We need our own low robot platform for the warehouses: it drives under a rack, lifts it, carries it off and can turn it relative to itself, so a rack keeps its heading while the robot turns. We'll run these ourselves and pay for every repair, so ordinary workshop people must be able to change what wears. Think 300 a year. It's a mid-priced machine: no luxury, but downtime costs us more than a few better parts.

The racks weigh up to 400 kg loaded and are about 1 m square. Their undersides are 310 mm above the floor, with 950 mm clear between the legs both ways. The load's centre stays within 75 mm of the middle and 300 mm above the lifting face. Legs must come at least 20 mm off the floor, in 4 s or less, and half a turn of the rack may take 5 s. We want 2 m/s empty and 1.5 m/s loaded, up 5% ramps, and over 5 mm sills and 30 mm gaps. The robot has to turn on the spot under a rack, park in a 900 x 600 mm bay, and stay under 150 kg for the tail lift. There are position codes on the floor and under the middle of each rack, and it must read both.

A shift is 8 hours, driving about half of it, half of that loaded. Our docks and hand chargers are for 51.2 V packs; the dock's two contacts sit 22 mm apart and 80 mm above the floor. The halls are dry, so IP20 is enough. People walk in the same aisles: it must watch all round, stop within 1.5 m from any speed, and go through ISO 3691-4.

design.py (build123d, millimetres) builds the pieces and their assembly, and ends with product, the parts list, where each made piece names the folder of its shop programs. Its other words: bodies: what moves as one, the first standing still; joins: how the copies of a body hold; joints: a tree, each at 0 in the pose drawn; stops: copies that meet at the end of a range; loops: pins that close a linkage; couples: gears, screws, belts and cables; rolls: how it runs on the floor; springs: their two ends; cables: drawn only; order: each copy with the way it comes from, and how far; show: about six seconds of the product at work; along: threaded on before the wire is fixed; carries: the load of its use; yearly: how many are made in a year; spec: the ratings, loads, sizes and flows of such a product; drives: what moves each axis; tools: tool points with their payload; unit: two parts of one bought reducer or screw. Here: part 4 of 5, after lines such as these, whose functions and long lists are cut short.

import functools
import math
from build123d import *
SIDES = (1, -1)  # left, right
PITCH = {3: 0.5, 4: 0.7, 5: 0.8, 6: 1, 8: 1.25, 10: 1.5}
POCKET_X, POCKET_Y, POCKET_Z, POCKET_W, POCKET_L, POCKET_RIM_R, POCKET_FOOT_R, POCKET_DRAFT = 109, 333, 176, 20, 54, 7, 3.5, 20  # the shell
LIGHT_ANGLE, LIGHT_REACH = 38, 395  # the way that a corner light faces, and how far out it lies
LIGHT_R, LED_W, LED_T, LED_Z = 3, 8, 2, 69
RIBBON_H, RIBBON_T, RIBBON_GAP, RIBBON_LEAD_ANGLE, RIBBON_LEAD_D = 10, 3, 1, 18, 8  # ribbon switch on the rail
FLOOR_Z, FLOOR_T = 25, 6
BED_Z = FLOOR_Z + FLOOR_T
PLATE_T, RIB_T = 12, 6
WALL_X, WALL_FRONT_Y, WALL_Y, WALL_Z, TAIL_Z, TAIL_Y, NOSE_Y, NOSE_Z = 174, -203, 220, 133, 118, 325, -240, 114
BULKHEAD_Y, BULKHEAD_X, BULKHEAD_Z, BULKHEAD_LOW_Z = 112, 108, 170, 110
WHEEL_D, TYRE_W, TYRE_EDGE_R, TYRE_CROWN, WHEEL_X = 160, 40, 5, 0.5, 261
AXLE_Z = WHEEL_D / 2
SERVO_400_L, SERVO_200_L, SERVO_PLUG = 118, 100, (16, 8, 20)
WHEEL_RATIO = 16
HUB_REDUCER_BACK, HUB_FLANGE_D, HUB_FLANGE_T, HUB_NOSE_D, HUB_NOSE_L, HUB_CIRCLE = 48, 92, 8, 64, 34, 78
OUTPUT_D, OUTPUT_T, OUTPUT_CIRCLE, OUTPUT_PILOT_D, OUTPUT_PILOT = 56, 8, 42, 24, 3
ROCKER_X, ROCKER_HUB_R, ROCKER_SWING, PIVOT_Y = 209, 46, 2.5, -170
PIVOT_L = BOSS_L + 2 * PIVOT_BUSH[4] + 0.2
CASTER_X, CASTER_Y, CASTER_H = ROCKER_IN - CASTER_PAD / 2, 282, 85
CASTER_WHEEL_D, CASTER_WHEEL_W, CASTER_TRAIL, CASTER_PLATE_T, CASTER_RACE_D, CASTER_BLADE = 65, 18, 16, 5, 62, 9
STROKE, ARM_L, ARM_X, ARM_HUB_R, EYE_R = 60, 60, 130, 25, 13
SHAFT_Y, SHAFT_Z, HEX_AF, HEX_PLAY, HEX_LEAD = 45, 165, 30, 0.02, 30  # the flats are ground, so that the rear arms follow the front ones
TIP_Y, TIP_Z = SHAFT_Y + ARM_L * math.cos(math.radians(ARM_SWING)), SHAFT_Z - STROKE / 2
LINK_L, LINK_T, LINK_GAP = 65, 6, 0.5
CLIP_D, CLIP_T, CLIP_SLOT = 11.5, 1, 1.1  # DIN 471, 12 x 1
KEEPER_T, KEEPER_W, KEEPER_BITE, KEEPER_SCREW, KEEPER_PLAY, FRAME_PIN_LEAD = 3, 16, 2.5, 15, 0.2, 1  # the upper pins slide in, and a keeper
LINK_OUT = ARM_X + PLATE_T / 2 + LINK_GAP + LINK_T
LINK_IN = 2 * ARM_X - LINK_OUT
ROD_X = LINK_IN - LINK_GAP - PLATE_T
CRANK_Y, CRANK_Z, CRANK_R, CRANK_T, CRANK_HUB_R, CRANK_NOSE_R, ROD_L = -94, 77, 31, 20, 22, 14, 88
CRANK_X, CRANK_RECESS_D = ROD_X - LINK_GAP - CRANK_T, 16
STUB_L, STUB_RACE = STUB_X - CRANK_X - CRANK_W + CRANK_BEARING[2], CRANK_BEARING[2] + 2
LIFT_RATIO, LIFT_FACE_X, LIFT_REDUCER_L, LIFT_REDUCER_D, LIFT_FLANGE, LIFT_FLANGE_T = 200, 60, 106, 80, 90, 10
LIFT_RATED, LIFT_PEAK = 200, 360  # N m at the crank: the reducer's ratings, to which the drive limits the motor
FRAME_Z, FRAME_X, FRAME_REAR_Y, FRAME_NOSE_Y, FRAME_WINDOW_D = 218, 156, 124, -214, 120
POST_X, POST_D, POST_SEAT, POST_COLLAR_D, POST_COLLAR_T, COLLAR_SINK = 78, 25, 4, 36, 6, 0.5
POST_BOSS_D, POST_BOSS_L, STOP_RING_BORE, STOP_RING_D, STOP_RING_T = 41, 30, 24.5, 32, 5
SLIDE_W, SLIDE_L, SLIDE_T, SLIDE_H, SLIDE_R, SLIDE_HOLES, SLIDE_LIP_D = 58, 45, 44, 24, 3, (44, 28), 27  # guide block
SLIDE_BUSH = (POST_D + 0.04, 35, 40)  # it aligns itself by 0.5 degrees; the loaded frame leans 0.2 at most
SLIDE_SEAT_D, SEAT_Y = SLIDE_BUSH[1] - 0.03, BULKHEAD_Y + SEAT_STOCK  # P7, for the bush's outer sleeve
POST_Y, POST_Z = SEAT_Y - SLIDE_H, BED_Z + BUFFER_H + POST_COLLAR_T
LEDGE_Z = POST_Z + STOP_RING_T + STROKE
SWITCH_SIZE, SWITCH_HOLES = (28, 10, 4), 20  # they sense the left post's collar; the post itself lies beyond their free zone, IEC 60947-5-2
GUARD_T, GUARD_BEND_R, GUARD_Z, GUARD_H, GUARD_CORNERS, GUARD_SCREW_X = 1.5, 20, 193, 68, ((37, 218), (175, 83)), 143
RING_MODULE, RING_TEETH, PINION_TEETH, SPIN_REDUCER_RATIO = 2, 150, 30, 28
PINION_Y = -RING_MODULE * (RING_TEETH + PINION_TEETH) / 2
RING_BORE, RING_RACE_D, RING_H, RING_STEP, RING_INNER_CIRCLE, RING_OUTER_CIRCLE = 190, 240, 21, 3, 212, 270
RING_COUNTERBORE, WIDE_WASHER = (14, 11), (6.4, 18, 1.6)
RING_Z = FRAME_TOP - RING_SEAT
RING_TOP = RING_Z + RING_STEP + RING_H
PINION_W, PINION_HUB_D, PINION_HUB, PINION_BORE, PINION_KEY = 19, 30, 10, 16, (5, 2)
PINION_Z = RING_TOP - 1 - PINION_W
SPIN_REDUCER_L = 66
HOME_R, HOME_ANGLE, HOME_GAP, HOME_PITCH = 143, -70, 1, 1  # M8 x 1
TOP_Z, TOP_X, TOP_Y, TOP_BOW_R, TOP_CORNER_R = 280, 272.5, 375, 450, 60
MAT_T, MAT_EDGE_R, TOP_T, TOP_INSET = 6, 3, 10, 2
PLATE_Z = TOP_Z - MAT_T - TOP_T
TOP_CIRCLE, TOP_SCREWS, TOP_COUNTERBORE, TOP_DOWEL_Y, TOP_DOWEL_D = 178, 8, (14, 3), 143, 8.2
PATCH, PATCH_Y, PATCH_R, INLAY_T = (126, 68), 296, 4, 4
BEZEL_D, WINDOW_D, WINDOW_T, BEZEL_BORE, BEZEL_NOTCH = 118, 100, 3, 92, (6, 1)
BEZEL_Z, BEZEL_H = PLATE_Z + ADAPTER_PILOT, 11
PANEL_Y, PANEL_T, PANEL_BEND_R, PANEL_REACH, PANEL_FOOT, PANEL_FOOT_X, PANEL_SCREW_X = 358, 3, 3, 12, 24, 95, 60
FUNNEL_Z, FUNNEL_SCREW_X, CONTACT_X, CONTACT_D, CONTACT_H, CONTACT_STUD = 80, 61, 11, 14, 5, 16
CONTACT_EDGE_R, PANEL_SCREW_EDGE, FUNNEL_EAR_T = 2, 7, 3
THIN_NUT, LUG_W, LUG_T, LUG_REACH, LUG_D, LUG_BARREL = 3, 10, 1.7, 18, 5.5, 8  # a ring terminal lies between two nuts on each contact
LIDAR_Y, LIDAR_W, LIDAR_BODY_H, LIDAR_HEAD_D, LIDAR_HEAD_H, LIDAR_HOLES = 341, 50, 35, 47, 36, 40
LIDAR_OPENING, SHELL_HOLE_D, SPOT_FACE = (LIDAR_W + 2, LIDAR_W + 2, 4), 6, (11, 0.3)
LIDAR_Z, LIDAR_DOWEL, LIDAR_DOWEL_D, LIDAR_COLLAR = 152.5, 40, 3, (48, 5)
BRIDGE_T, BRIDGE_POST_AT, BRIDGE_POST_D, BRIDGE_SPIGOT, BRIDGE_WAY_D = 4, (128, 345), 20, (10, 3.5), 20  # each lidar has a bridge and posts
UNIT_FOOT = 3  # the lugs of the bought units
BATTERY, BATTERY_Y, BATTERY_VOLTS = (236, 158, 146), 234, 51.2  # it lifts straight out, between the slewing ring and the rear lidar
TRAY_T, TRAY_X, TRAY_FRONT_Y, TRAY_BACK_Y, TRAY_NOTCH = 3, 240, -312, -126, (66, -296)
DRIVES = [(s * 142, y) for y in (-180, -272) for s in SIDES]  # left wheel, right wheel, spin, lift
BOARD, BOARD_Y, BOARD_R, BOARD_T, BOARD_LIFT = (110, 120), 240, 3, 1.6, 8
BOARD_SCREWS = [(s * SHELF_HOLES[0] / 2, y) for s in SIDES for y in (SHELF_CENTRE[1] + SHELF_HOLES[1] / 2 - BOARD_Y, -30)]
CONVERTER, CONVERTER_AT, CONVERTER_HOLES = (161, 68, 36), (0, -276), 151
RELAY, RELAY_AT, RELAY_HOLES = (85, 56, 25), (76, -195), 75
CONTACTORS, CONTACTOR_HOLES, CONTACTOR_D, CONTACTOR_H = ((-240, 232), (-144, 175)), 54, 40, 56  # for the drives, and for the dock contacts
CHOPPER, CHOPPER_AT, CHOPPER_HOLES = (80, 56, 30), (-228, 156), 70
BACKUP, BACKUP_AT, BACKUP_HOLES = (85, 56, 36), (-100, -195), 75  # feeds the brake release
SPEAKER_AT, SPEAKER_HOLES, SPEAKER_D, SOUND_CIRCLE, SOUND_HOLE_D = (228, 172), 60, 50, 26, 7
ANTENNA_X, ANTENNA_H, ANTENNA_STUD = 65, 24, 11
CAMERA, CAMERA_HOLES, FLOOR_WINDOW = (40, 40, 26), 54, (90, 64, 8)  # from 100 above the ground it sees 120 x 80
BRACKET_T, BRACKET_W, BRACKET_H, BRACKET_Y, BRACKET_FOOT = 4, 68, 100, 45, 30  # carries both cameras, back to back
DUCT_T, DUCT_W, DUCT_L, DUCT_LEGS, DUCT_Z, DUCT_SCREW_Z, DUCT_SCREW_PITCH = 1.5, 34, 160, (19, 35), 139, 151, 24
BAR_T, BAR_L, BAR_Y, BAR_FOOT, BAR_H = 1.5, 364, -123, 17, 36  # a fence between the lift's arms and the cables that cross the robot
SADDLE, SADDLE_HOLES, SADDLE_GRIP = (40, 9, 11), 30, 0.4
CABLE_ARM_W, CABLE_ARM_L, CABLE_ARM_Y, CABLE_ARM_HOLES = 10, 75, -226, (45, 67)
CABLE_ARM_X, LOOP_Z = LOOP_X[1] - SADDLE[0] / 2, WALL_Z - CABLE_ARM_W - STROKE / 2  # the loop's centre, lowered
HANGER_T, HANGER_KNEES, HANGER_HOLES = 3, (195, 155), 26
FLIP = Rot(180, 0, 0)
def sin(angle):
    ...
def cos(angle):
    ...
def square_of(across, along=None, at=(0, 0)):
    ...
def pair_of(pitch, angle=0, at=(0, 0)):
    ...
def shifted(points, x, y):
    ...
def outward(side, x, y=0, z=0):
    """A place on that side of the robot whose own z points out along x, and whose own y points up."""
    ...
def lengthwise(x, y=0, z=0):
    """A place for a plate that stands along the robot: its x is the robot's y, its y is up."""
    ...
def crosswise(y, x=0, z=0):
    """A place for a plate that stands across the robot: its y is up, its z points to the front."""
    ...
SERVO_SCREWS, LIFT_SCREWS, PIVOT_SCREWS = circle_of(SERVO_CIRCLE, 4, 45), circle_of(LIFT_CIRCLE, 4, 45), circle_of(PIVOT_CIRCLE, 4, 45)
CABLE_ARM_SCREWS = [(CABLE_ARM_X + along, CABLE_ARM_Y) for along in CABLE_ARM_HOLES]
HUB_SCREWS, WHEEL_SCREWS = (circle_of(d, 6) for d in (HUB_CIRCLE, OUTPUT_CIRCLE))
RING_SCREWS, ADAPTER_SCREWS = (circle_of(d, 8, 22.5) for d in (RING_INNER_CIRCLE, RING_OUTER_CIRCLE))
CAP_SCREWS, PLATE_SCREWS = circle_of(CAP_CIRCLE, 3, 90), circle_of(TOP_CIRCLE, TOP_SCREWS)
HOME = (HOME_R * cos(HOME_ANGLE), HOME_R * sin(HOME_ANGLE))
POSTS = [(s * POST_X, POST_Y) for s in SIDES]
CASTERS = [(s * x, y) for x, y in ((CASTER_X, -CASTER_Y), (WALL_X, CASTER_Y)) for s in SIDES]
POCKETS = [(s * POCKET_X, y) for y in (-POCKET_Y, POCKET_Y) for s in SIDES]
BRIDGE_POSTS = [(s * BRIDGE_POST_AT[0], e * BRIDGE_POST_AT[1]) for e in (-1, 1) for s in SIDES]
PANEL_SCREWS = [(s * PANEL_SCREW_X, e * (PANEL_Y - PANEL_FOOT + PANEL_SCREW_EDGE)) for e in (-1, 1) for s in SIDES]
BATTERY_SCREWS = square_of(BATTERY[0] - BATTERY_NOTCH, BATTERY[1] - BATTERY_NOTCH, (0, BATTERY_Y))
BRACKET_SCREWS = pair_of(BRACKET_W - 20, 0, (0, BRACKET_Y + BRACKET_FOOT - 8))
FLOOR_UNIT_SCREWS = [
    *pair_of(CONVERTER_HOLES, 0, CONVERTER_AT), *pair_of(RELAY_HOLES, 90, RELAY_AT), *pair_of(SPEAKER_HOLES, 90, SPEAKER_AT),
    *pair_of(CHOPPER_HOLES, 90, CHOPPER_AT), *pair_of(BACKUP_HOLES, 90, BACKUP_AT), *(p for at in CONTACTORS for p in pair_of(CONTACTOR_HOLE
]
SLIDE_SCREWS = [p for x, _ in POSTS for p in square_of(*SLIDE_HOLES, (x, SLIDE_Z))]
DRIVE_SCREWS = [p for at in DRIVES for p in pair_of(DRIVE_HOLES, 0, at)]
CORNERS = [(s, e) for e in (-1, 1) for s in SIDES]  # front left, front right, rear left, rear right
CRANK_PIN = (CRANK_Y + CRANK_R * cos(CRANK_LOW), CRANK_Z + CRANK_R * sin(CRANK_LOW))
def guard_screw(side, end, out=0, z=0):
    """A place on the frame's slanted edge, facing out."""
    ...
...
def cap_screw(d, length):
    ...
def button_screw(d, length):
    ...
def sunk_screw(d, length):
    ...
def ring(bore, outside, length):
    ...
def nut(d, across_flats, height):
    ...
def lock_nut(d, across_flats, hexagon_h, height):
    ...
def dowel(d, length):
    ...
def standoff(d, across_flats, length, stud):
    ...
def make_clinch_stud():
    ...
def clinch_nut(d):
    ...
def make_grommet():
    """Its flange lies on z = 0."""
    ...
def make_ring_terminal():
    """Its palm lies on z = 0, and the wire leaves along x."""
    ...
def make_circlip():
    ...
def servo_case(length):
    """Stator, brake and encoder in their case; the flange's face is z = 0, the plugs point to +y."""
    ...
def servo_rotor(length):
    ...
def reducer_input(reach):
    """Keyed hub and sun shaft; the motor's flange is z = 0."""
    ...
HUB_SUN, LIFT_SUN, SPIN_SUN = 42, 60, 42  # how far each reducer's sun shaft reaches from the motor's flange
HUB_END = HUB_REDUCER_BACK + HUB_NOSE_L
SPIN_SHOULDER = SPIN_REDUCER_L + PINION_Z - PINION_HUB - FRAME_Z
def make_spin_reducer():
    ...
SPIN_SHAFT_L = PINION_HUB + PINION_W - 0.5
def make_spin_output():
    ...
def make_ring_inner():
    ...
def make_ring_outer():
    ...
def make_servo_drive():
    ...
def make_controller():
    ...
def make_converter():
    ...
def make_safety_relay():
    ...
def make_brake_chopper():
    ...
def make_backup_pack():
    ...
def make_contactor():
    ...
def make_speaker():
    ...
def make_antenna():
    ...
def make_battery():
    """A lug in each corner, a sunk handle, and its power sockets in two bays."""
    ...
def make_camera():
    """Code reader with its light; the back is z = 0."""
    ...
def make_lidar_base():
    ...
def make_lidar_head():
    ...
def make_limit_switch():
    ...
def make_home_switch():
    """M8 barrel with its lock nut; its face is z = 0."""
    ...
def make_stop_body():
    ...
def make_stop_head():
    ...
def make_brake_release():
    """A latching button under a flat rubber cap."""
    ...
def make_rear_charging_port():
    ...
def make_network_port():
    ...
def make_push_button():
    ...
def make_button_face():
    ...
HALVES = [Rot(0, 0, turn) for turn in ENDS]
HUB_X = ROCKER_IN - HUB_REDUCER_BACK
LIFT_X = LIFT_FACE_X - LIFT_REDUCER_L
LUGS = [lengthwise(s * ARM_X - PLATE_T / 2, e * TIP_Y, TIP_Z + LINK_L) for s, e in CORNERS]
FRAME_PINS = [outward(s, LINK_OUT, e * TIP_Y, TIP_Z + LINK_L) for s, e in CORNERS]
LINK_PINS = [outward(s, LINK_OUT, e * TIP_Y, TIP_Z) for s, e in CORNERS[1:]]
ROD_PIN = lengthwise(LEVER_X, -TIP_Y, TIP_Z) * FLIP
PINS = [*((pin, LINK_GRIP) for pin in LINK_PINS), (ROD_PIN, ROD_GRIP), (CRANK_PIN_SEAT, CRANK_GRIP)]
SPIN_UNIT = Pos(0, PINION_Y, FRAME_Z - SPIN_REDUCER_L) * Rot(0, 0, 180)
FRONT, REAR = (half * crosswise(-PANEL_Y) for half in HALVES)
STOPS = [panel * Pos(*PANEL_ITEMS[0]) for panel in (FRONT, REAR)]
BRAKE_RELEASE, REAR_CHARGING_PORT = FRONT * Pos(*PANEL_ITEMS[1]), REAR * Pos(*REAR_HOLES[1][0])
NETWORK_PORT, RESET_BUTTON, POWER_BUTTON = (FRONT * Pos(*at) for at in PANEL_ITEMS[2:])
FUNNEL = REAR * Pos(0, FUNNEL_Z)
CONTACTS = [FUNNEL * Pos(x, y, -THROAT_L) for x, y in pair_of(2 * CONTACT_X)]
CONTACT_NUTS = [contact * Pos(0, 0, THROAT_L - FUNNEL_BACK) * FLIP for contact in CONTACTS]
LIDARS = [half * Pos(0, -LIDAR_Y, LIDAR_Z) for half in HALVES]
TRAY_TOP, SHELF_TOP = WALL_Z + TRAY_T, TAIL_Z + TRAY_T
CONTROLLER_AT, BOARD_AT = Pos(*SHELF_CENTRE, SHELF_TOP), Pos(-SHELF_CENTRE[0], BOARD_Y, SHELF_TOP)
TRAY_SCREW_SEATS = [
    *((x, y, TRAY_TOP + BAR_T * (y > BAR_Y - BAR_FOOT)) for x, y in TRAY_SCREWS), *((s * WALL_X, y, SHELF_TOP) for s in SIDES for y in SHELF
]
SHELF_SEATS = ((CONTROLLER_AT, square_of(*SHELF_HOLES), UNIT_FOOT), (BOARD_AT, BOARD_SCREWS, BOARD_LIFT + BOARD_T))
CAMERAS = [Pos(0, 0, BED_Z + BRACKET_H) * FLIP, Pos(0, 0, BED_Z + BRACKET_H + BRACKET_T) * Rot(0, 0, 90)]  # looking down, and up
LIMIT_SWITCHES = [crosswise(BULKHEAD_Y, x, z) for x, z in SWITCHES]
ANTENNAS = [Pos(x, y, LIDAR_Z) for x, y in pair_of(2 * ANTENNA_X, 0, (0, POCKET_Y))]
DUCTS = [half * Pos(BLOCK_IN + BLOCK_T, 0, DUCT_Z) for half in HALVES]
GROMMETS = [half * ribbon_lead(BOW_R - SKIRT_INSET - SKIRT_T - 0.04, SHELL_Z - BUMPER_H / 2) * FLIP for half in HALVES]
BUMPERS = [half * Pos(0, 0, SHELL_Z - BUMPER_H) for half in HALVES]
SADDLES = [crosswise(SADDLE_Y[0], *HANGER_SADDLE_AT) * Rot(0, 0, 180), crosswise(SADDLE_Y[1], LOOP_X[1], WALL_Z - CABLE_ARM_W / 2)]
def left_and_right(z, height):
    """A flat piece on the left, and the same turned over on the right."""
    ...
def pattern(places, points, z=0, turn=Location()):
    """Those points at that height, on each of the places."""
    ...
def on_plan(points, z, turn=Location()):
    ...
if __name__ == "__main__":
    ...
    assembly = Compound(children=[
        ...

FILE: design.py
        *[outward(s, x, e * TIP_Y, TIP_Z) * make_link() for s, e in CORNERS for x in (LINK_IN, LINK_OUT - LINK_T)],  # Link
        *[place * make_link_pin() for place in LINK_PINS],  # Link pin
        ROD_PIN * make_rod_pin(),  # Rod pin-1
        *[place * Pos(0, 0, -grip - CLIP_SLOT + 0.05) * make_circlip() for place, grip in PINS],  # Circlip
        *[place * make_frame_pin() for place in FRAME_PINS],  # Frame pin
        *[place * Pos(0, -KEEPER_SCREW) * make_keeper() for place in FRAME_PINS],  # Keeper
        *[place * Pos(0, -KEEPER_SCREW, KEEPER_T) * button_screw(5, 8) for place in FRAME_PINS],  # Keeper screw
        Pos(0, 0, FRAME_Z) * make_lift_frame(),  # Lift frame-1
        *[place * make_frame_lug() for place in LUGS],  # Frame lug
        *[place * make_post_boss() for place in on_plan(POSTS, FRAME_Z - POST_BOSS_L)],  # Post boss
        *[place * make_guide_post() for place in on_plan(POSTS, POST_Z)],  # Guide post
        *[place * sunk_screw(6, 20) for place in on_plan(POSTS, RING_Z)],  # Post screw
        *[place * ring(STOP_RING_BORE, STOP_RING_D, STOP_RING_T) for place in on_plan(POSTS, POST_Z)],  # Stop ring
        *[place * make_post_collar() for place in on_plan(POSTS, POST_Z - POST_COLLAR_T)],  # Post collar
        *[place * sunk_screw(6, 20) for place in on_plan(POSTS, POST_Z - POST_COLLAR_T + COLLAR_SINK, FLIP)],  # Collar screw
        *[Pos(x, SEAT_Y, LEDGE_Z) * make_guide_block() for x, _ in POSTS],  # Guide block
        *[place * ring(*SLIDE_BUSH) for place in on_plan(POSTS, LEDGE_Z + SLIDE_L - SLIDE_BUSH[2])],  # Linear bush
        *[place * cap_screw(6, 25) for place in pattern([crosswise(BULKHEAD_Y + PLATE_T)], SLIDE_SCREWS, 0, FLIP)],  # Linear bush screw
        *[place * make_limit_switch() for place in LIMIT_SWITCHES],  # Limit switch
        *[place * button_screw(3, 8) for place in pattern(LIMIT_SWITCHES, pair_of(SWITCH_HOLES), UNIT_FOOT)],  # Switch screw
        *[half * Pos(0, 0, GUARD_Z) * make_guard() for half in HALVES],  # Guard
        *[guard_screw(s, e, GUARD_T, FRAME_Z + PLATE_T / 2) * button_screw(4, 8) for s, e in CORNERS],  # Guard screw

        Pos(0, 0, RING_Z) * make_ring_inner(),  # Slewing ring inner-1
        Pos(0, 0, RING_Z) * make_ring_outer(),  # Slewing ring outer-1
        *[place * cap_screw(8, 20) for place in on_plan(RING_SCREWS, RING_Z + RING_H - RING_COUNTERBORE[1])],  # Ring screw
        SPIN_UNIT * servo_case(SERVO_200_L),  # Spin motor-1
        SPIN_UNIT * servo_rotor(SERVO_200_L),  # Spin rotor-1
        SPIN_UNIT * make_spin_reducer(),  # Spin reducer-1
        SPIN_UNIT * reducer_input(SPIN_SUN),  # Spin sun-1
        Pos(0, PINION_Y, FRAME_Z - SPIN_REDUCER_L) * make_spin_output(),  # Spin output-1
        *[place * sunk_screw(5, 20) for place in on_plan(shifted(SERVO_SCREWS, 0, PINION_Y), RING_Z)],  # Spin reducer screw
        Pos(0, PINION_Y, PINION_Z) * make_pinion(),  # Pinion-1
        Pos(0, PINION_Y, PINION_Z + PINION_W) * ring(*WIDE_WASHER),  # Pinion washer-1
        Pos(0, PINION_Y, PINION_Z + PINION_W + WIDE_WASHER[2]) * cap_screw(6, 12),  # Pinion screw-1
        Pos(*HOME, RING_Z + RING_STEP - HOME_GAP) * make_home_switch(),  # Home switch-1
        Pos(0, 0, RING_TOP) * make_adapter(),  # Adapter-1
        *[place * sunk_screw(8, 25) for place in on_plan(ADAPTER_SCREWS, PLATE_Z)],  # Adapter screw
        Pos(0, TOP_DOWEL_Y, RING_TOP) * dowel(8, 20),  # Plate dowel-1
        Pos(0, 0, PLATE_Z) * make_top_plate(),  # Top plate-1
        Pos(0, 0, TOP_Z - MAT_T) * make_mat(),  # Mat-1
        *[place * make_mat_inlay() for place in on_plan(pair_of(2 * PATCH_Y, 90), TOP_Z - MAT_T)],  # Mat inlay
        *[place * cap_screw(8, 20) for place in on_plan(PLATE_SCREWS, PLATE_Z + TOP_T - TOP_COUNTERBORE[1])],  # Plate screw
        Pos(0, 0, BEZEL_Z) * make_bezel(),  # Bezel-1
        Pos(0, 0, BEZEL_Z + BEZEL_H - WINDOW_T) * make_window(),  # Window-1
        *[place * make_camera() for place in CAMERAS],  # Code camera
        Pos(0, 0, BED_Z) * make_camera_bracket(),  # Camera bracket-1
        *[place * cap_screw(4, 10) for place in on_plan(BRACKET_SCREWS, BED_Z + BRACKET_T)],  # Bracket screw
        *[place * cap_screw(4, 8) for place in pattern(CAMERAS, pair_of(CAMERA_HOLES, 90), UNIT_FOOT)],  # Camera screw

        Pos(0, BATTERY_Y, BED_Z) * make_battery(),  # Battery-1
        *[place * cap_screw(5, 8) for place in on_plan(BATTERY_SCREWS, BED_Z + UNIT_FOOT)],  # Battery screw
        Pos(*CONVERTER_AT, BED_Z) * make_converter(),  # Converter-1
        Pos(*RELAY_AT, BED_Z) * Rot(0, 0, 90) * make_safety_relay(),  # Safety relay-1
        *[place * make_contactor() for place in on_plan(CONTACTORS, BED_Z)],  # Contactor
        Pos(*CHOPPER_AT, BED_Z) * Rot(0, 0, 90) * make_brake_chopper(),  # Brake chopper-1
        Pos(*BACKUP_AT, BED_Z) * Rot(0, 0, 90) * make_backup_pack(),  # Backup pack-1
        Pos(*SPEAKER_AT, BED_Z) * make_speaker(),  # Speaker-1
        *[place * cap_screw(4, 8) for place in on_plan(FLOOR_UNIT_SCREWS, BED_Z + UNIT_FOOT)],  # Unit screw
        Pos(0, 0, WALL_Z) * make_drive_tray(),  # Drive tray-1
        *[place * clinch_nut(4) for place in on_plan(DRIVE_SCREWS, WALL_Z, FLIP)],  # Tray nut
        Pos(0, BAR_Y, TRAY_TOP) * make_cable_bar(),  # Cable bar-1
        *[place * make_shelf() for place in left_and_right(TAIL_Z, TRAY_T)],  # Shelf
        *[place * clinch_nut(3) for at, points, _ in SHELF_SEATS for place in pattern([at], points, -TRAY_T, FLIP)],  # Shelf nut
        *[Pos(x, y, z) * cap_screw(4, 10) for x, y, z in TRAY_SCREW_SEATS],  # Tray screw
        *[place * make_servo_drive() for place in on_plan(DRIVES, TRAY_TOP)],  # Servo drive
        *[place * cap_screw(4, 8) for place in on_plan(DRIVE_SCREWS, TRAY_TOP + UNIT_FOOT)],  # Drive screw
        *[place * make_antenna() for place in ANTENNAS],  # Antenna
        *[place * Pos(0, 0, -BRIDGE_T) * FLIP * lock_nut(5, 8, 4.7, 6.2) for place in ANTENNAS],  # Antenna nut
        CONTROLLER_AT * make_controller(),  # Controller-1
        *[place * standoff(3, 5.5, BOARD_LIFT, 6) for place in pattern([BOARD_AT], BOARD_SCREWS)],  # Board standoff
        BOARD_AT * Pos(0, 0, BOARD_LIFT) * make_power_board(),  # Power board-1
        *[place * cap_screw(3, 8) for at, points, z in SHELF_SEATS for place in pattern([at], points, z)],  # Board screw
        *[place * make_cable_duct() for place in DUCTS],  # Cable duct
        *[place * lengthwise(DUCT_T, s * DUCT_SCREW_PITCH / 2, DUCT_SCREW_Z - DUCT_Z) * button_screw(4, 8) for place in DUCTS for s in SIDES],  # Duct screw
        *[place * make_grommet() for place in GROMMETS],  # Grommet
        crosswise(FRAME_NOSE_Y) * make_cable_hanger(),  # Cable hanger-1
        *[place * sunk_screw(3, 8) for place in pattern([crosswise(FRAME_NOSE_Y)], HANGER_SCREWS, HANGER_T)],  # Hanger screw
        lengthwise(CABLE_ARM_X, CABLE_ARM_Y, WALL_Z - CABLE_ARM_W / 2) * make_cable_arm(),  # Cable arm-1
        *[place * cap_screw(4, 10) for place in on_plan(CABLE_ARM_SCREWS, TRAY_TOP)],  # Cable arm screw
        *[place * make_cable_saddle() for place in SADDLES],  # Cable saddle
        *[place * cap_screw(3, 16) for place in pattern(SADDLES, pair_of(SADDLE_HOLES), SADDLE[2])],  # Saddle screw

        FRONT * make_front_panel(),  # Front panel-1
        REAR * make_rear_panel(),  # Rear panel-1

        *[place * button_screw(4, 8) for place in on_plan(PANEL_SCREWS, BED_Z + PANEL_T)],  # Panel screw
        *[place * make_stop_body() for place in STOPS],  # Emergency stop
        *[place * make_stop_head() for place in STOPS],  # Emergency stop button
        BRAKE_RELEASE * make_brake_release(),  # Brake release switch-1
        REAR_CHARGING_PORT * make_rear_charging_port(),  # Rear charging port-1
        *[place * button_screw(3, 6) for place in pattern([REAR], SOCKET_SCREWS, UNIT_FOOT)],  # Port screw
        NETWORK_PORT * make_network_port(),  # Network port-1
        *[place * Pos(0, 0, -PANEL_T) * FLIP * nut(22, 27, 3) for place in (*STOPS, BRAKE_RELEASE, NETWORK_PORT)],  # Panel nut
        *[place * make_push_button() for place in (RESET_BUTTON, POWER_BUTTON)],  # Push button
        RESET_BUTTON * make_button_face(),  # Reset button face-1
        POWER_BUTTON * make_button_face(),  # Power button face-1
        *[place * Pos(0, 0, -PANEL_T) * FLIP * nut(19, 22, 3) for place in (RESET_BUTTON, POWER_BUTTON)],  # Button nut
        FUNNEL * make_dock_funnel(),  # Dock funnel-1
        *[place * make_clinch_stud() for place in pattern([FUNNEL], pair_of(2 * FUNNEL_SCREW_X), 0, FLIP)],  # Funnel stud
        *[place * nut(4, 7, 5) for place in pattern([FUNNEL], pair_of(2 * FUNNEL_SCREW_X), -PANEL_T - FUNNEL_EAR_T, FLIP)],  # Funnel nut
        *[place * Rot(0, 0, 30) * make_dock_contact() for place in CONTACTS],  # Dock contact
        *[place * Pos(0, 0, z) * nut(6, 10, THIN_NUT) for z in (0, THIN_NUT + LUG_T) for place in CONTACT_NUTS],  # Contact nut
        *[place * Pos(0, 0, THIN_NUT) * Rot(0, 0, -90) * make_ring_terminal() for place in CONTACT_NUTS],  # Ring terminal
        *[place * make_bridge_post() for place in on_plan(BRIDGE_POSTS, BED_Z)],  # Bridge post
        *[place * sunk_screw(6, 20) for place in on_plan(BRIDGE_POSTS, FLOOR_Z, FLIP)],  # Bridge post screw
        *[place * Pos(0, 0, -BRIDGE_T) * make_lidar_bridge() for place in LIDARS],  # Lidar bridge
        *[place * ring(*WIDE_WASHER) for place in on_plan(BRIDGE_POSTS, LIDAR_Z)],  # Bridge washer
        *[place * cap_screw(6, 16) for place in on_plan(BRIDGE_POSTS, LIDAR_Z + WIDE_WASHER[2])],  # Bridge screw
        *[place * make_shell_post() for place in on_plan(POCKETS, BED_Z)],  # Shell post
        *[place * sunk_screw(5, 16) for place in on_plan(POCKETS, FLOOR_Z, FLIP)],  # Shell post screw
        *[place * dowel(LIDAR_DOWEL_D, 8) for place in pattern(LIDARS, pair_of(LIDAR_DOWEL), -BRIDGE_T)],  # Lidar dowel
        *[place * make_lidar_base() for place in LIDARS],  # Lidar
        *[place * Pos(0, 0, LIDAR_BODY_H - 1) * make_lidar_head() for place in LIDARS],  # Lidar window
        *[place * cap_screw(4, 10) for place in pattern(LIDARS, square_of(LIDAR_HOLES), -BRIDGE_T, FLIP)],  # Lidar screw

        *[place * make_bumper() for place in BUMPERS],  # Bumper
        *[place * make_ribbon_switch() for place in BUMPERS],  # Ribbon switch
        Pos(0, 0, 0) * make_shell(),  # Shell-1
        *[place * button_screw(5, 10) for place in on_plan(POCKETS, POCKET_Z - SPOT_FACE[1])],  # Shell screw
        FASCIA_PLANE.location * make_fascia(),  # Fascia-1
        HALVES[1] * FASCIA_PLANE.location * make_rear_fascia(),  # Rear fascia-1
        HALVES[1] * FASCIA_PLANE.location * make_camera_blank(),  # Camera blank-1
        *[half * light_plane(1).location * make_left_lens() for half in HALVES],  # Left lens
        *[half * light_plane(-1).location * make_right_lens() for half in HALVES],  # Right lens
        *[half * place * make_led_strip() for half in HALVES for place in left_and_right(LED_Z - LED_W / 2, LED_W)],  # LED strip
    ])


# ---------------------------------------------------------------- the product

X, Y, Z = [1, 0, 0], [0, 1, 0], [0, 0, 1]
HANDS = ("left", "right")
PLACES = [f"{end} {hand}" for end in ("front", "rear") for hand in HANDS]
# The load's centre lies within 75 of the plate's, a tenth of its length, and up to 300 above it. The tyres then carry 1600 to 2100 N, and 960 N
# when the robot is empty. A safety stop asks a friction of 0.42 at most, and the rear casters stay down to 1.9 m/s2.
PAYLOAD = 400
TOP_SPEED, SPIN_RATIO = 2000, RING_TEETH // PINION_TEETH  # mm/s unloaded, which is 3820 rpm of the motors' 5000


def each(name, first=1, last=None):
    """The copies of a piece from one number to another."""
    return [f"{name}-{n}" for n in range(first, (last or first) + 1)]


def share(name, count, k):
    """The kth lot of so many copies, counted from 0."""
    return each(name, k * count + 1, (k + 1) * count)


def made(name, material, finish):
    return name, {"folder": name.lower().replace(" ", "_"), "material": material, "finish": finish}


def unit(name, finish, grams, threads=(), material="steel"):
    return {"bought": name, "finish": finish, "material": material, "grams": grams, **({"threads": list(threads)} if threads else {})}


def tapped(d, points, z0, z1):
    return [{"male": False, "d": d, "pitch": PITCH[d], "from": [x, y, z0], "to": [x, y, z1]} for x, y in points]


def threaded(d, z0, z1, pitch=None, male=True):
    return [{"male": male, "d": d, "pitch": pitch or PITCH[d], "from": [0, 0, z0], "to": [0, 0, z1]}]


def spacer(d, length, stud, grams):
    return unit(
        f"hexagon standoff M{d} x {length} + {stud}, male-female", "nickel", grams,
        threaded(d, 0, -stud) + threaded(d, length, max(1, length - 2 * d - 1), male=False), "brass",
    )


S235, S355, BLACK, ZINC, ALUMINIUM = "mild steel S235", "structural steel S355", "black paint", "zinc steel", "aluminium 6061-T6"
SERVO_400 = "servo motor 48 V 400 W 1.27 N m 11 A, 60 mm flange, with 24 V spring brake and 17-bit absolute encoder"
SERVO_200 = "servo motor 48 V 200 W 0.64 N m 6 A, 60 mm flange, with 24 V spring brake and 17-bit absolute encoder"
HUB_REDUCER = f"planetary hub reducer {WHEEL_RATIO}:1, 60 N m, flange output on taper roller bearings, 6 kN radial, sealed"
LIFT_REDUCER = f"planetary reducer {LIFT_RATIO}:1, size 90, {LIFT_RATED} N m, {LIFT_PEAK} peak, 6.5 kN radial, keyed shaft 25, sealed"
SPIN_REDUCER = f"planetary reducer {SPIN_REDUCER_RATIO}:1, size 60, 40 N m, 64 peak, keyed shaft 16, sealed"
SLEWING_RING = "four-point slewing ring bearing 190 x 304 x 24, 150 hardened outer teeth of module 2, sealed"
CASTER = "twin-wheel swivel caster 65, polyurethane, height 85, 250 kg"
LIDAR = "lidar laser scanner 24 V 4 W, 40 m, Ethernet, with two protective field outputs"
STOP = "emergency stop 22 mm, twist to release, two normally closed contacts 24 V 3 A"
BUTTON = "push button 19 mm with ring light, 24 V 2 A"
MOTOR_HOLES = tapped(5, SERVO_SCREWS, 0, 10)

PIECES = dict([
    *(made(name, S355, BLACK) for name in ("Floor", "Left side wall", "Right side wall", "Bulkhead", "Cross rib", "Reducer plate", "Stay", "Rear caster pad")),
    *(made(name, S355, BLACK) for name in ("Rocker plate", "Caster pad", "Pivot boss", "Stop pin", "Lift frame", "Frame lug", "Post boss")),
    *(made(name, S235, BLACK) for name in ("Skirt", "Sill", "Battery stop", "Front panel", "Rear panel", "Camera bracket")),
    made("Wheel hub", S235, "blackened steel"),
    *(made(name, "steel DC01", BLACK) for name in ("Guard", "Cable duct", "Cable bar", "Rail packing", "Bumper rail", "Mudguard", "Light carrier")),
    *(made(name, S235, ZINC) for name in ("Retainer", "Post collar", "Keeper", "Spring seat", "Cable hanger")),
    *(made(name, S355, ZINC) for name in ("Lidar bridge", "Spring plate")),
    made("Rocker spring", "spring steel", "blackened steel"),
    made("Crank stub", "bearing steel 100Cr6", "steel"),
    *(made(name, "steel C45", "blackened steel") for name in ("Connecting rod", "Lift arm", "Link")),
    *(made(name, "alloy steel 42CrMo4", "blackened steel") for name in ("Pivot pin", "Crank", "Lift shaft", "Timing gear", "Pinion")),
    *(made(name, "alloy steel 42CrMo4", "steel") for name in ("Link pin", "Frame pin", "Rod pin", "Crank pin")),
    made("Guide post", "hardened shaft steel", "steel"),
    *(made(name, ALUMINIUM, "aluminium") for name in ("Bearing block", "Guide block", "Adapter", "Bridge post", "Shell post")),
    *(made(name, ALUMINIUM, "aluminium") for name in ("Front spacer", "Lever spacer", "Rear spacer", "Cable arm")),
    *(made(name, "aluminium 5052-H32", "aluminium") for name in ("Drive tray", "Shelf")),
    made("Top plate", ALUMINIUM, BLACK),
    made("Bezel", ALUMINIUM, "#5563c1 paint"),
    made("Wheel trim", "aluminium 5052-H32", "#33449c paint"),
    made("Tyre", "TPU", "#c25e0a plastic"),  # polyurethane, 95 Shore A
    made("Wheel cap", "acetal (POM)", "black plastic"),
    *(made(name, "rubber NBR", "#2b2b2b rubber") for name in ("Mat", "Mat inlay")),
    made("Bumper", "rubber EPDM", "#1e1e1e rubber"),
    made("Window", "acrylic", "#4a4a4c plastic"),
    *(made(name, "ABS", "#7d8286 paint") for name in ("Shell", "Fascia", "Rear fascia")),
    made("Camera blank", "PA12", "#7d8286 paint"),
    *(made(name, "acrylic", "#00f0ff plastic") for name in ("Left lens", "Right lens")),
    *(made(name, "PA12", "#3a3a3a plastic") for name in ("Dock funnel", "Cable saddle")),
    made("Dock contact", "copper", "nickel"),
    made("Power board", "FR4", "green"),
])
STANDARD = {
    "ISO4762 M3x8": ["Board screw"], "ISO4762 M3x16": ["Saddle screw"], "ISO4762 M4x8": ["Unit screw", "Drive screw", "Camera screw"],
    "ISO4762 M4x10": ["Bracket screw", "Tray screw", "Lidar screw", "Cable arm screw"], "ISO4762 M5x8": ["Battery screw"],
    "ISO4762 M5x16": ["Motor screw", "Spring plate screw"], "ISO4762 M6x12": ["Pinion screw"], "ISO4762 M6x16": ["Wheel screw", "Bridge screw"],
    "ISO4762 M6x20": ["Pivot screw", "Hub screw", "Lift reducer screw", "Stub screw"], "ISO4762 M6x25": ["Block screw", "Linear bush screw"],
    "ISO4762 M8x16": ["Caster screw", "Retainer screw"], "ISO4762 M8x20": ["Ring screw", "Plate screw"],
    "ISO7380 M3x6": ["Port screw"], "ISO7380 M3x8": ["Switch screw"], "ISO7380 M4x8": ["Guard screw", "Panel screw", "Duct screw", "Mudguard screw"],
    "ISO7380 M4x10": ["Wheel cap screw"], "ISO7380 M5x8": ["Keeper screw"], "ISO7380 M5x10": ["Shell screw"],
    "ISO10642 M3x8": ["Hanger screw"], "ISO10642 M5x12": ["Spring seat screw"],
    "ISO10642 M5x16": ["Shell post screw"], "ISO10642 M5x20": ["Spin reducer screw"], "ISO10642 M6x20": ["Post screw", "Collar screw", "Bridge post screw"],
    "ISO10642 M8x25": ["Adapter screw"], "ISO4026 M5x10": ["Set screw"], "STUD M4x12": ["Funnel stud"], "ISO10511 M4": ["Funnel nut"],
    "ISO7040 M5": ["Antenna nut"], "ISO4035 M6": ["Contact nut"], "CLINCH M3": ["Shelf nut"], "CLINCH M4": ["Tray nut"],
    "ISO2338 3x8": ["Lidar dowel"], "ISO2338 6x16": ["Block dowel"], "ISO2338 8x20": ["Plate dowel"],
}
PIECES.update({name: {"bought": size} for size, names in STANDARD.items() for name in names})
PIECES["Funnel stud"]["finish"], PIECES["Shell screw"]["finish"] = BLACK, ZINC
for name in (name for name in PIECES if name.endswith("screw")):
    on_plastics = name in ("Shell screw", "Wheel cap screw", "Board screw", "Port screw", "Switch screw", "Unit screw", "Saddle screw")
    PIECES[name]["lock"] = "nylon patch" if on_plastics else "medium thread lock"
PIECES.update({
    "Servo motor": unit(SERVO_400, BLACK, 1550),
    "Servo rotor": unit(SERVO_400, "steel", 350),
    "Spin motor": unit(SERVO_200, BLACK, 1150),
    "Spin rotor": unit(SERVO_200, "steel", 250),
    "Hub reducer": unit(HUB_REDUCER, "steel", 1350, MOTOR_HOLES + tapped(6, HUB_SCREWS, HUB_REDUCER_BACK, HUB_REDUCER_BACK - HUB_FLANGE_T)),
    "Hub sun": unit(HUB_REDUCER, "steel", 100),
    "Hub output": unit(HUB_REDUCER, "steel", 700, tapped(6, WHEEL_SCREWS, HUB_END + OUTPUT_T, HUB_END + 0.5)),
    "Lift reducer": unit(LIFT_REDUCER, "steel", 3000, MOTOR_HOLES + tapped(6, LIFT_SCREWS, LIFT_REDUCER_L, LIFT_REDUCER_L - LIFT_FLANGE_T)),
    "Lift sun": unit(LIFT_REDUCER, "steel", 110),
    "Lift output": unit(LIFT_REDUCER, "steel", 1220),
    "Spin reducer": unit(SPIN_REDUCER, "steel", 950, MOTOR_HOLES + tapped(5, SERVO_SCREWS, SPIN_REDUCER_L, SPIN_REDUCER_L - 12)),
    "Spin sun": unit(SPIN_REDUCER, "steel", 100),
    "Spin output": unit(SPIN_REDUCER, "steel", 300, threaded(6, SPIN_SHOULDER + SPIN_SHAFT_L, SPIN_SHOULDER + SPIN_SHAFT_L - 14, male=False)),
    "Slewing ring inner": unit(SLEWING_RING, "steel", 2700),
    "Slewing ring outer": unit(SLEWING_RING, "steel", 3900, tapped(8, ADAPTER_SCREWS, RING_STEP + RING_H, RING_STEP + RING_H - 16)),
    "Caster plate": unit(CASTER, ZINC, 320),
    "Caster fork": unit(CASTER, ZINC, 380),
    "Caster wheels": unit(CASTER, "#303030 plastic", 400),
    "Linear bush": unit("self-aligning plain linear bush 25 x 35 x 40 in a press-in sleeve, PTFE lined, 0.5 degrees, 14 kN static", "aluminium", 48, material="aluminium"),
    "Shaft bush": unit("flanged composite bush 25 x 28 x 21.5, flange 35", "steel", 24),
    "Pivot bush": unit("flanged composite bush 25 x 28 x 16.5, flange 35", "steel", 19),
    "Crank bearing": unit("drawn cup needle roller bearing HK 3016 2RS, 30 x 37 x 16, sealed, 17 kN static", "steel", 31),
    "Eye bush": unit("wrapped composite bush 12 x 14 x 12", "steel", 3.7),
    "Circlip": unit("shaft circlip DIN 471 12 x 1, groove 11.5 x 1.1", "blackened steel", 0.5, material="spring steel") | {"flexible": True},
    "Stop ring": unit("rubber buffer ring 24.5 x 32 x 5, stretched on a 25 mm rod", "black rubber", 2, material="rubber"),
    "Rocker buffer": unit("rubber buffer ring 19.5 x 30 x 12, 80 Shore A, stretched on a 20 mm neck", "black rubber", 6, material="rubber"),
    "Grommet": unit("rubber sleeve grommet for an 8 mm hole, 8 x 4, one flange, 3 mm panel", "black rubber", 0.3, material="rubber"),
    "Ring terminal": unit("bare ring terminal 6 mm2, M6", "tin", 2.1, material="copper"),
    **dict.fromkeys(("Pinion washer", "Bridge washer"), unit("large or penny washer ISO7093 M6, 18 x 1.6, zinc steel", ZINC, 2.8)),
    "Buffer": unit("rubber buffer 25 x 20, stud M6 x 6", "black rubber", 20, threaded(6, 0, -FLOOR_T), "rubber"),
    "Board standoff": spacer(3, BOARD_LIFT, 6, 1.6),
    "Panel nut": unit("thin panel nut M22x1.5, hexagon 27, 3 thick, brass", "nickel", 6.4, threaded(22, 0, 3, 1.5, False), "brass"),
    "Button nut": unit("thin panel nut M19x1, hexagon 22, 3 thick, brass", "nickel", 3.5, threaded(19, 0, 3, 1, False), "brass"),
    "Emergency stop": unit(STOP, "#e0a800 plastic", 35, threaded(22, 0, -13, 1.5), "PA6"),
    "Emergency stop button": unit(STOP, "#d3122c plastic", 10, material="PA6"),
    "Brake release switch": unit(
        "latching push button 22 mm under a rubber cap, two changeover and two normally closed contacts 24 V 3 A", "#1c1c1c plastic", 35,
        threaded(22, 0, -12, 1.5), "PA6",
    ),
    "Rear charging port": unit("flanged manual charging socket 22 mm with cap, 60 V 20 A", "#38383a plastic", 35, material="PA6"),
    "Network port": unit("RJ45 panel socket 22 mm", "#38383a plastic", 25, threaded(22, 0, -12, 1.5), "PA6"),
    "Push button": unit(BUTTON, "aluminium", 20, threaded(19, 0, -14, 1), "aluminium"),
    "Reset button face": unit(BUTTON, "#e8e8e8 plastic", 2, material="PC"),
    "Power button face": unit(BUTTON, "#3fd67c plastic", 2, material="PC"),
    "Lidar": unit(LIDAR, "aluminium", 110, tapped(4, square_of(LIDAR_HOLES), 0, 8), "aluminium"),
    "Lidar window": unit(LIDAR, "#202022 plastic", 50, material="PC"),
    "Code camera": unit("code reading camera 24 V 3 W with ring light, Ethernet", BLACK, 120, material="aluminium"),
    "Limit switch": unit("flat inductive proximity switch 24 V, 2 mm, flush", "black plastic", 8, material="PBT"),
    "Home switch": unit("inductive proximity switch M8 x 1, 24 V, 2 mm", "nickel", 15, threaded(8, 0, -30, HOME_PITCH), "brass"),
    "Ribbon switch": unit("ribbon safety edge switch 24 V with 8k2 end resistor, 10 x 3, self-adhesive", "black rubber", 30, material="rubber"),
    "LED strip": unit("self-adhesive RGB LED strip 24 V 1.2 W", "white plastic", 3, material="silicone"),
    "Backup pack": unit("LiFePO4 backup pack 24 V 0.6 Ah with charger, BMS protection, thermistor and 2 A fuse", "black plastic", 230, material="ABS"),
    "Battery": unit(
        "LiFePO4 battery 51.2 V 20 Ah 1024 Wh, 60 A peak, with BMS protection, thermistor, 60 A fuse, data and on-off socket, "
        "and a charging port behind its own relay and 20 A fuse", "#24408a paint", 11000,
    ),
    "Servo drive": unit(
        "CANopen servo drive 20-70 V, 15 A rated, 45 A peak, with 24 V logic supply, brake output and safe torque off", BLACK, 380, material="aluminium",
    ),
    "Controller": unit("mobile robot controller 24 V 12 W with gyro, Ethernet switch, CAN and Wi-Fi", "#33449c paint", 750, material="aluminium"),
    "Converter": unit("DC-DC converter 36-72 V to 24 V 6.3 A 150 W", "aluminium", 450, material="aluminium"),
    "Safety relay": unit(
        "two-channel safety relay 24 V 2 W with two safety edge inputs, two scanner inputs, and outputs instant and delayed by 1.5 s", "#e0a800 plastic", 150,
        material="PA6",
    ),
    "Brake chopper": unit("brake chopper 62 V 30 A with its 2.2 ohm 50 W resistor, 1 kJ a stop", "aluminium", 230, material="aluminium"),
    "Contactor": unit("DC contactor 80 V 100 A, coil 24 V 3 W with suppressor", "black plastic", 190, material="PA6"),
    "Speaker": unit("loudspeaker 8 ohm 3 W, 50 mm", "black plastic", 60, material="ABS"),
    "Antenna": unit("Wi-Fi stub antenna 2.4 and 5 GHz, stud M5", "black plastic", 8, threaded(5, 0, -ANTENNA_STUD), "ABS"),
})

# What moves as one
ROCKER_WELDMENTS = [[f"Rocker plate-{k + 1}", f"Pivot boss-{k + 1}", f"Caster pad-{k + 1}", f"Stop pin-{k + 1}"] for k in range(2)]
BODIES = {"chassis": ["Floor-1"]}
for k, hand in enumerate(HANDS):
    n = k + 1
    BODIES[f"{hand} rocker"] = [
        *ROCKER_WELDMENTS[k], *share("Pivot bush", 2, k), f"Hub reducer-{n}", *share("Hub screw", 6, k), f"Servo motor-{n}",
        *share("Motor screw", 4, k), f"Caster plate-{n}", *share("Caster screw", 4, k), f"Rocker buffer-{n}", f"Spring seat-{n}", f"Spring seat screw-{n}",
    ]
    BODIES[f"{hand} wheel"] = [
        f"Hub output-{n}", f"Wheel hub-{n}", f"Tyre-{n}", *share("Wheel screw", 6, k), f"Wheel cap-{n}", *share("Wheel cap screw", 3, k),
        *share("Wheel trim", 2, k),
    ]
    BODIES[f"{hand} rotor"] = [f"Servo rotor-{n}", f"Hub sun-{n}"]
for k, end in enumerate(("front", "rear")):
    BODIES[f"{end} shaft"] = [
        f"Lift shaft-{k + 1}", f"{end.title()} spacer-1", *(copy for name in ("Lift arm", "Eye bush", "Timing gear", "Set screw") for copy in share(name, 2, k)),
    ]
BODIES["front shaft"] += ["Lift arm-5", "Eye bush-5", "Lever spacer-1"]
LOWER_PINS = [("Rod pin-1", "Circlip-4"), *((f"Link pin-{n}", f"Circlip-{n}") for n in (1, 2, 3))]
for k, place in enumerate(PLACES):
    BODIES[f"{place} fork"] = [f"Caster fork-{k + 1}"]
    BODIES[f"{place} caster"] = [f"Caster wheels-{k + 1}"]
    BODIES[f"{place} link"] = [*share("Link", 2, k), f"Frame pin-{k + 1}", f"Keeper-{k + 1}", f"Keeper screw-{k + 1}", *LOWER_PINS[k]]
BODIES.update({
    "lift rotor": ["Servo rotor-3", "Lift sun-1"],
    "crank": ["Lift output-1", "Crank-1", "Crank pin-1", "Circlip-5", "Crank bearing-1"],
    "rod": ["Connecting rod-1", *each("Eye bush", 10, 11)],
    "frame": [
        "Lift frame-1", *each("Frame lug", 1, 4), *each("Eye bush", 6, 9),
        *(copy for name in ("Post boss", "Guide post", "Post screw", "Stop ring", "Post collar", "Collar screw", "Guard") for copy in each(name, 1, 2)),
        *each("Guard screw", 1, 4), "Slewing ring inner-1", *each("Ring screw", 1, 8), "Spin motor-1", "Spin reducer-1", *each("Motor screw", 13, 16),
        *each("Spin reducer screw", 1, 4), "Home switch-1", "Cable hanger-1", *each("Hanger screw", 1, 2), "Cable saddle-1", *each("Saddle screw", 1, 2),
    ],
    "spin rotor": ["Spin rotor-1", "Spin sun-1"],
    "pinion": ["Spin output-1", "Pinion-1", "Pinion washer-1", "Pinion screw-1"],
    "plate": [
        "Slewing ring outer-1", "Adapter-1", *each("Adapter screw", 1, 8), "Plate dowel-1", "Top plate-1", "Mat-1", *each("Mat inlay", 1, 2),
        *each("Plate screw", 1, TOP_SCREWS), "Bezel-1", "Window-1",
    ],
})

WALLS = ["Left side wall-1", "Right side wall-1"]
EYES = [*each("Lift arm", 1, 5), *each("Frame lug", 1, 4), "Connecting rod-1", "Connecting rod-1"]
JOINS = [
    *(
        [copy, "Floor-1", "weld"]
        for copy in (*WALLS, "Bulkhead-1", "Cross rib-1", "Reducer plate-1", "Stay-1", *each("Battery stop", 1, 2), *each("Skirt", 1, 2))
    ),
    *([carrier, "Floor-1", "weld"] for carrier in each("Light carrier", 1, 4)),  # a stitch at each end
    *([copy, wall, "weld"] for copy in ("Bulkhead-1", "Cross rib-1") for wall in WALLS),
    *(["Reducer plate-1", copy, "weld"] for copy in ("Cross rib-1", "Stay-1")),
    ["Stay-1", WALLS[0], "weld"],
    *([pad, wall, "weld"] for pad, wall in zip(each("Rear caster pad", 1, 2), WALLS)),
    *([f"{name}-{n}", f"{seat}-{n}", "weld"] for name, seat in (("Sill", "Skirt"), ("Rail packing", "Skirt"), ("Bumper rail", "Rail packing")) for n in (1, 2)),
    *([copy, plate, "weld"] for plate, *rest in ROCKER_WELDMENTS for copy in rest),
    *([copy, "Lift frame-1", "weld"] for copy in (*each("Frame lug", 1, 4), *each("Post boss", 1, 2))),
    *([bush, f"Pivot boss-{k + 1}", "press"] for k in range(2) for bush in share("Pivot bush", 2, k)),
    *([f"Eye bush-{k + 1}", eye, "press"] for k, eye in enumerate(EYES)),
    *([f"Shaft bush-{k + 1}", f"Bearing block-{k % 2 + 1}", "press"] for k in range(4)),
    *([f"Linear bush-{n}", f"Guide block-{n}", "press"] for n in (1, 2)),
    *([copy, f"Lidar bridge-{k + 1}", "press"] for k in range(2) for copy in share("Lidar dowel", 2, k)),
    *([f"Block dowel-{k + 1}", WALLS[k // 2], "press"] for k in range(4)),
    ["Plate dowel-1", "Adapter-1", "press"], ["Crank pin-1", "Crank-1", "press"], ["Crank-1", "Lift output-1", "press"],
    ["Crank bearing-1", "Crank-1", "press"],
    *([copy, "Drive tray-1", "press"] for copy in each("Tray nut", 1, 8)),
    *([copy, f"Shelf-{k + 1}", "press"] for k in range(2) for copy in share("Shelf nut", 4, k)),
    *(  # the rubber grips by its own stretch
        [f"{name}-{n}", f"{seat}-{n}", "press"] for name, seat in (("Stop ring", "Guide post"), ("Rocker buffer", "Stop pin"), ("Grommet", "Skirt")) for n in (1, 2)
    ),
    *([stud, "Rear panel-1", "press"] for stud in each("Funnel stud", 1, 2)),
    *([clip, pin, "snap"] for pin, clip in (*LOWER_PINS, ("Crank pin-1", "Circlip-5"))),
    *([f"Link pin-{n}", f"Link-{2 * n + 2}", "press"] for n in (1, 2, 3)),
    *([f"Tyre-{n}", f"Wheel hub-{n}", "overmould"] for n in (1, 2)),
    *([trim, f"Wheel hub-{k + 1}", "glue"] for k in range(2) for trim in share("Wheel trim", 2, k)),
    *([copy, "Top plate-1", "glue"] for copy in ("Mat-1", *each("Mat inlay", 1, 2), "Bezel-1")), ["Window-1", "Bezel-1", "glue"],
    ["Camera blank-1", "Rear fascia-1", "glue"],
    *([copy, "Shell-1", "glue"] for copy in ("Fascia-1", "Rear fascia-1", *each("Left lens", 1, 2), *each("Right lens", 1, 2))),
    *([f"LED strip-{n}", f"Light carrier-{n}", "glue"] for n in range(1, 5)),
    *([f"{name}-{n}", f"Bumper rail-{n}", how] for name, how in (("Bumper", "snap"), ("Ribbon switch", "glue")) for n in (1, 2)),
]


def hinge(name, on, at, axis=X, moves=None, **more):
    return {"name": name, "type": "hinge", "on": on, "moves": moves or name, "at": list(at), "axis": axis, **more}


JOINTS = [
    {"name": "lift", "type": "slide", "on": "chassis", "moves": "frame", "at": [0, 0, FRAME_Z], "axis": Z, "range": [0, STROKE]},
    hinge("spin", "frame", (0, 0, RING_Z), Z, "plate"),
]
for s, hand in zip(SIDES, HANDS):
    JOINTS += [
        hinge(f"{hand} rocker", "chassis", (s * ROCKER_X, PIVOT_Y, AXLE_Z), range=[-ROCKER_SWING, ROCKER_SWING], holds_by="load"),  # the floor sets it
        hinge(f"{hand} wheel", f"{hand} rocker", (s * (WHEEL_X - TYRE_W / 2), 0, AXLE_Z)),
        hinge(f"{hand} rotor", f"{hand} rocker", (s * HUB_X, 0, AXLE_Z)),
    ]
for (x, y), (s, e), place, carrier in zip(CASTERS, CORNERS, PLACES, ("left rocker", "right rocker", "chassis", "chassis")):
    JOINTS += [
        hinge(f"{place} swivel", carrier, (x, y, CASTER_H), Z, f"{place} fork"),
        hinge(f"{place} caster", f"{place} fork", (x, y + CASTER_TRAIL, CASTER_WHEEL_D / 2)),
        hinge(f"{place} link", "frame", (s * ARM_X, e * TIP_Y, TIP_Z + LINK_L)),
    ]
JOINTS += [
    hinge("front shaft", "chassis", (0, -SHAFT_Y, SHAFT_Z)),
    hinge("rear shaft", "chassis", (0, SHAFT_Y, SHAFT_Z)),
    hinge("crank", "chassis", (CRANK_X, CRANK_Y, CRANK_Z)),
    hinge("rod", "crank", (ROD_X + PLATE_T / 2, *CRANK_PIN)),
    hinge("lift rotor", "chassis", (LIFT_X, CRANK_Y, CRANK_Z)),
    hinge("pinion", "frame", (0, PINION_Y, PINION_Z), Z),
    hinge("spin rotor", "frame", (0, PINION_Y, FRAME_Z - SPIN_REDUCER_L), Z),
]


def put(copies, way=Z, travel=300, **more):
    return {"put": [copies] if isinstance(copies, str) else copies, "from": list(way), "travel": travel, **more}


def lead(copies, *path):
    return {"put": [copies] if isinstance(copies, str) else copies, "path": [list(move) for move in path]}


def group(name, first, *steps):
    return {"group": name, "steps": [{"put": [first] if isinstance(first, str) else first}, *steps]}


def scaled(way, factor):
    return [factor * c for c in way]


BELOW, INBOARD, AHEAD = scaled(Z, -1), scaled(X, -1), scaled(Y, -1)


def gearmotor(name, reducer, motor, screws, back):
    """A reducer with its motor; back points from the reducer to the motor."""
    return group(name, reducer, put(motor, back, 50), put(screws, back, 150))


def rocker_steps(k):
    n, out = k + 1, scaled(X, SIDES[k])
    back, name = scaled(out, -1), f"{HANDS[k]} rocker"
    return [
        gearmotor(
            f"{HANDS[k]} drive", [f"Hub reducer-{n}", f"Hub sun-{n}", f"Hub output-{n}"], [f"Servo motor-{n}", f"Servo rotor-{n}"],
            share("Motor screw", 4, k), back,
        ),
        group(
            name, f"Rocker plate-{n}", put(f"Pivot boss-{n}", out, 50), put(f"Caster pad-{n}", back, 30), put(f"Stop pin-{n}", back, 30),
            put(f"Pivot bush-{2 * n - 1}", back, 30), put(f"Pivot bush-{2 * n}", out, 30), put(f"Rocker buffer-{n}", back, 25),
            put(f"@{HANDS[k]} drive", back, 60), put(share("Hub screw", 6, k), out, 60),
            put(f"Spring seat-{n}", Z, 60), put(f"Spring seat screw-{n}", Z, 60),
        ),
        lead(f"Pivot pin-{n}", scaled(out, 15), scaled(Z, 120)), lead(share("Pivot screw", 4, k), scaled(out, PIVOT_L + 22), scaled(Z, 120)),
        lead(f"@{name}", scaled(out, PIVOT_L + 1), scaled(Z, 5), scaled(out, 260)),
        put(f"Retainer-{n}", out, 60), put(f"Retainer screw-{n}", out, 70),
    ]


def spring_steps(k):
    """The plate presses the spring down while the rocker hangs on its stop."""
    n, name = k + 1, f"{HANDS[k]} spring plate"
    return [
        put(f"Rocker spring-{n}", Z, 120), group(name, f"Spring plate-{n}", put(f"Spring seat-{n + 2}", BELOW, 20), put(f"Spring seat screw-{n + 2}", BELOW, 20)),
        put(f"@{name}", Z, 120), put(share("Spring plate screw", 2, k), Z, 120),
    ]


def wheel_steps(k):
    n, out = k + 1, scaled(X, SIDES[k])
    return [
        group(f"{HANDS[k]} wheel", f"Wheel hub-{n}", put(f"Tyre-{n}", out, 50), put(share("Wheel trim", 2, k), out, 20)),
        put(f"@{HANDS[k]} wheel", out, 70), put(share("Wheel screw", 6, k), out, 50), put(f"Wheel cap-{n}", out, 30),
        put(share("Wheel cap screw", 3, k), out, 30),
    ]


def shaft_steps(k):
    """A shaft with its spacers and arms, the links that are pinned on the bench, and its gears."""
    end, ways = ("Front", "Rear")[k], list(zip((2 * k + 1, 2 * k + 2), (X, INBOARD)))
    steps = [put(f"{end} spacer-1", INBOARD, 320)]
    if k == 0:
        steps += [put("Lift arm-5", X, 110), put("Eye bush-5", X, 16), put("Lever spacer-1", X, 110)]
    steps += [step for n, out in ways for step in (put(f"Lift arm-{n}", out, 80), put(f"Eye bush-{n}", out, 16))]
    steps += [step for corner in ((1,), (2, 3))[k] for step in link_steps(corner)]
    steps += [step for n, out in ways for step in (put(f"Timing gear-{n}", out, 60), put(f"Set screw-{n}", Z, 40))]
    return group(f"{end.lower()} shaft", f"Lift shaft-{k + 1}", *steps)


def frame_pin_steps(k):
    s, e = CORNERS[k]
    return [put(f"Frame pin-{k + 1}", scaled(X, s), 60), put(f"Keeper-{k + 1}", scaled(Y, e), 20), put(f"Keeper screw-{k + 1}", scaled(X, s), 60)]


def link_steps(k):
    """The links of one corner on their lower pin."""
    out, (pin, clip) = scaled(X, CORNERS[k][0]), LOWER_PINS[k]
    way = INBOARD if k == 0 else out
    return [put(share("Link", 2, k), Z, 120), put(pin, way, 58), put(clip, scaled(way, -1), 8)]


def panel_steps(k):
    out = scaled(Y, 2 * k - 1)
    back, n = scaled(out, -1), k + 1
    steps = [put([f"Emergency stop-{n}", f"Emergency stop button-{n}"], out, 60), put(f"Panel nut-{n}", back, 50)]
    if k == 0:
        steps += [
            put(["Brake release switch-1", "Network port-1"], out, 50), put(["Push button-1", "Reset button face-1"], out, 50),
            put(["Push button-2", "Power button face-1"], out, 50), put([*each("Panel nut", 3, 4), *each("Button nut", 1, 2)], back, 50),
        ]
    else:
        steps += [
            put("Rear charging port-1", out, 50), put(each("Port screw", 1, 4), out, 30),
            put(each("Funnel stud", 1, 2), out, 30), put("Dock funnel-1", back, 50), put(each("Funnel nut", 1, 2), back, 50),
            put(each("Dock contact", 1, 2), out, 60), put(each("Contact nut", 1, 2), back, 40), put(each("Ring terminal", 1, 2), back, 40),
            put(each("Contact nut", 3, 4), back, 40),
        ]
    name = ("Front panel", "Rear panel")[k]
    antennas = [put(each("Antenna", 1, 2), Z, 40), put(each("Antenna nut", 1, 2), BELOW, 30)] if k else []
    return [
        group(name.lower(), f"{name}-1", *steps), put(f"@{name.lower()}"), put(share("Panel screw", 2, k)),
        put([*share("Bridge post", 2, k), *share("Shell post", 2, k)]), put([*share("Bridge post screw", 2, k), *share("Shell post screw", 2, k)], BELOW, 50),
        group(
            f"lidar {n}", f"Lidar bridge-{n}", put(share("Lidar dowel", 2, k), Z, 20), put([f"Lidar-{n}", f"Lidar window-{n}"], Z, 30),
            put(share("Lidar screw", 4, k), BELOW, 30), *antennas,
        ),
        put(f"@lidar {n}", Z, 150), put(share("Bridge washer", 2, k), Z, 100), put(share("Bridge screw", 2, k), Z, 100),
        put(f"Ribbon switch-{n}", out, 130), put(f"Bumper-{n}", out, 130),
    ]


def shell_steps(k):
    inward, n = scaled(Y, 1 - 2 * k), k + 1
    steps = [put("Rear fascia-1", inward, 30), put("Camera blank-1", inward, 30)] if k else [put("Fascia-1", inward, 30)]
    for s, hand in zip(SIDES, ("Left", "Right")):
        way = [(2 * k - 1) * s * sin(LIGHT_ANGLE), (1 - 2 * k) * cos(LIGHT_ANGLE), 0]
        steps.append(put(f"{hand} lens-{n}", way, 30))
    return steps


ORDER = [
    # The chassis is welded
    {"put": ["Floor-1"]}, put(WALLS), put(each("Battery stop", 1, 2)), put(["Bulkhead-1", "Cross rib-1", "Stay-1"]), put("Reducer plate-1"),
    put(each("Rear caster pad", 1, 2), Y, 140), put(each("Skirt", 1, 2), Z), put(each("Sill", 1, 2)), put(each("Light carrier", 1, 4)),
    *(put(f"{name}-{k + 1}", scaled(Y, 2 * k - 1), 130) for name in ("Rail packing", "Bumper rail") for k in range(2)),
    # What stands on the floor plate
    *(put(f"Grommet-{k + 1}", [s * sin(RIBBON_LEAD_ANGLE), s * cos(RIBBON_LEAD_ANGLE), 0], 15) for k, s in enumerate(SIDES)),
    put(each("Buffer", 1, 2)), put(each("Limit switch", 1, 2), AHEAD, 30), put(each("Switch screw", 1, 4), AHEAD, 30),
    put(["Converter-1", "Safety relay-1", *each("Contactor", 1, 2), "Brake chopper-1", "Backup pack-1", "Speaker-1"]),
    put(each("Unit screw", 1, len(FLOOR_UNIT_SCREWS))),
    *(put(f"LED strip-{k + 1}", [-e * s * sin(LIGHT_ANGLE), e * cos(LIGHT_ANGLE), 0], 30) for k, (s, e) in enumerate(CORNERS)),
    group(
        "cameras", "Camera bracket-1", put("Code camera-1", BELOW, 40), put(each("Camera screw", 1, 2), BELOW, 40), put("Code camera-2", Z, 40),
        put(each("Camera screw", 3, 4), Z, 40),
    ),
    put("@cameras"), put(each("Bracket screw", 1, 2)),
    # Lift drive, rockers and casters
    group("rod", "Connecting rod-1", put(each("Eye bush", 10, 11), X, 20)),

    group(
        "crank", "Crank-1", put("@rod", Z, 100), put("Crank pin-1", INBOARD, 60), put("Circlip-5", X, 8),
        put(["Lift reducer-1", "Lift sun-1", "Lift output-1"], INBOARD, 50), put("Crank bearing-1", X, 25),
    ),
    lead("@crank", scaled(X, -8), scaled(Z, 200)), lead(each("Lift reducer screw", 1, 4), scaled(X, 70), scaled(Z, 200)),
    lead("Crank stub-1", scaled(X, STUB_L + 5), scaled(Z, 120)), lead(each("Stub screw", 1, 4), scaled(X, 60), scaled(Z, 120)),
    lead(["Servo motor-3", "Servo rotor-3"], scaled(X, -95), scaled(Z, 12), scaled(X, -170)), lead(each("Motor screw", 9, 12), scaled(X, -180), scaled(Z, 120)),
    *rocker_steps(0), *rocker_steps(1), *(lead(f"Mudguard-{k + 1}", scaled(Z, 28), scaled(X, s * 80)) for k, s in enumerate(SIDES)),
    put(each("Mudguard screw", 1, 4), Z, 160), *spring_steps(0), *spring_steps(1),
    *(put([f"Caster plate-{n}", f"Caster fork-{n}", f"Caster wheels-{n}"], BELOW, 100) for n in range(1, 5)), put(each("Caster screw", 1, 16), BELOW, 100),
    # Lift shafts, and the ducts and drives beside them
    shaft_steps(0), shaft_steps(1),
    group("left block", "Bearing block-1", put(["Shaft bush-1", "Shaft bush-3"], INBOARD, 30)),
    group("shafts", "Bearing block-2", put(["Shaft bush-2", "Shaft bush-4"], X, 30), put("@front shaft", X, 30), put("@rear shaft", X, 30), put("@left block", X, 30)),
    put(each("Block dowel", 1, 4), Z, 100), put("@shafts", Z, 150), put(each("Block screw", 1, 4), Z, 150), *link_steps(0),
    put(each("Cable duct", 1, 2), Z, 100),
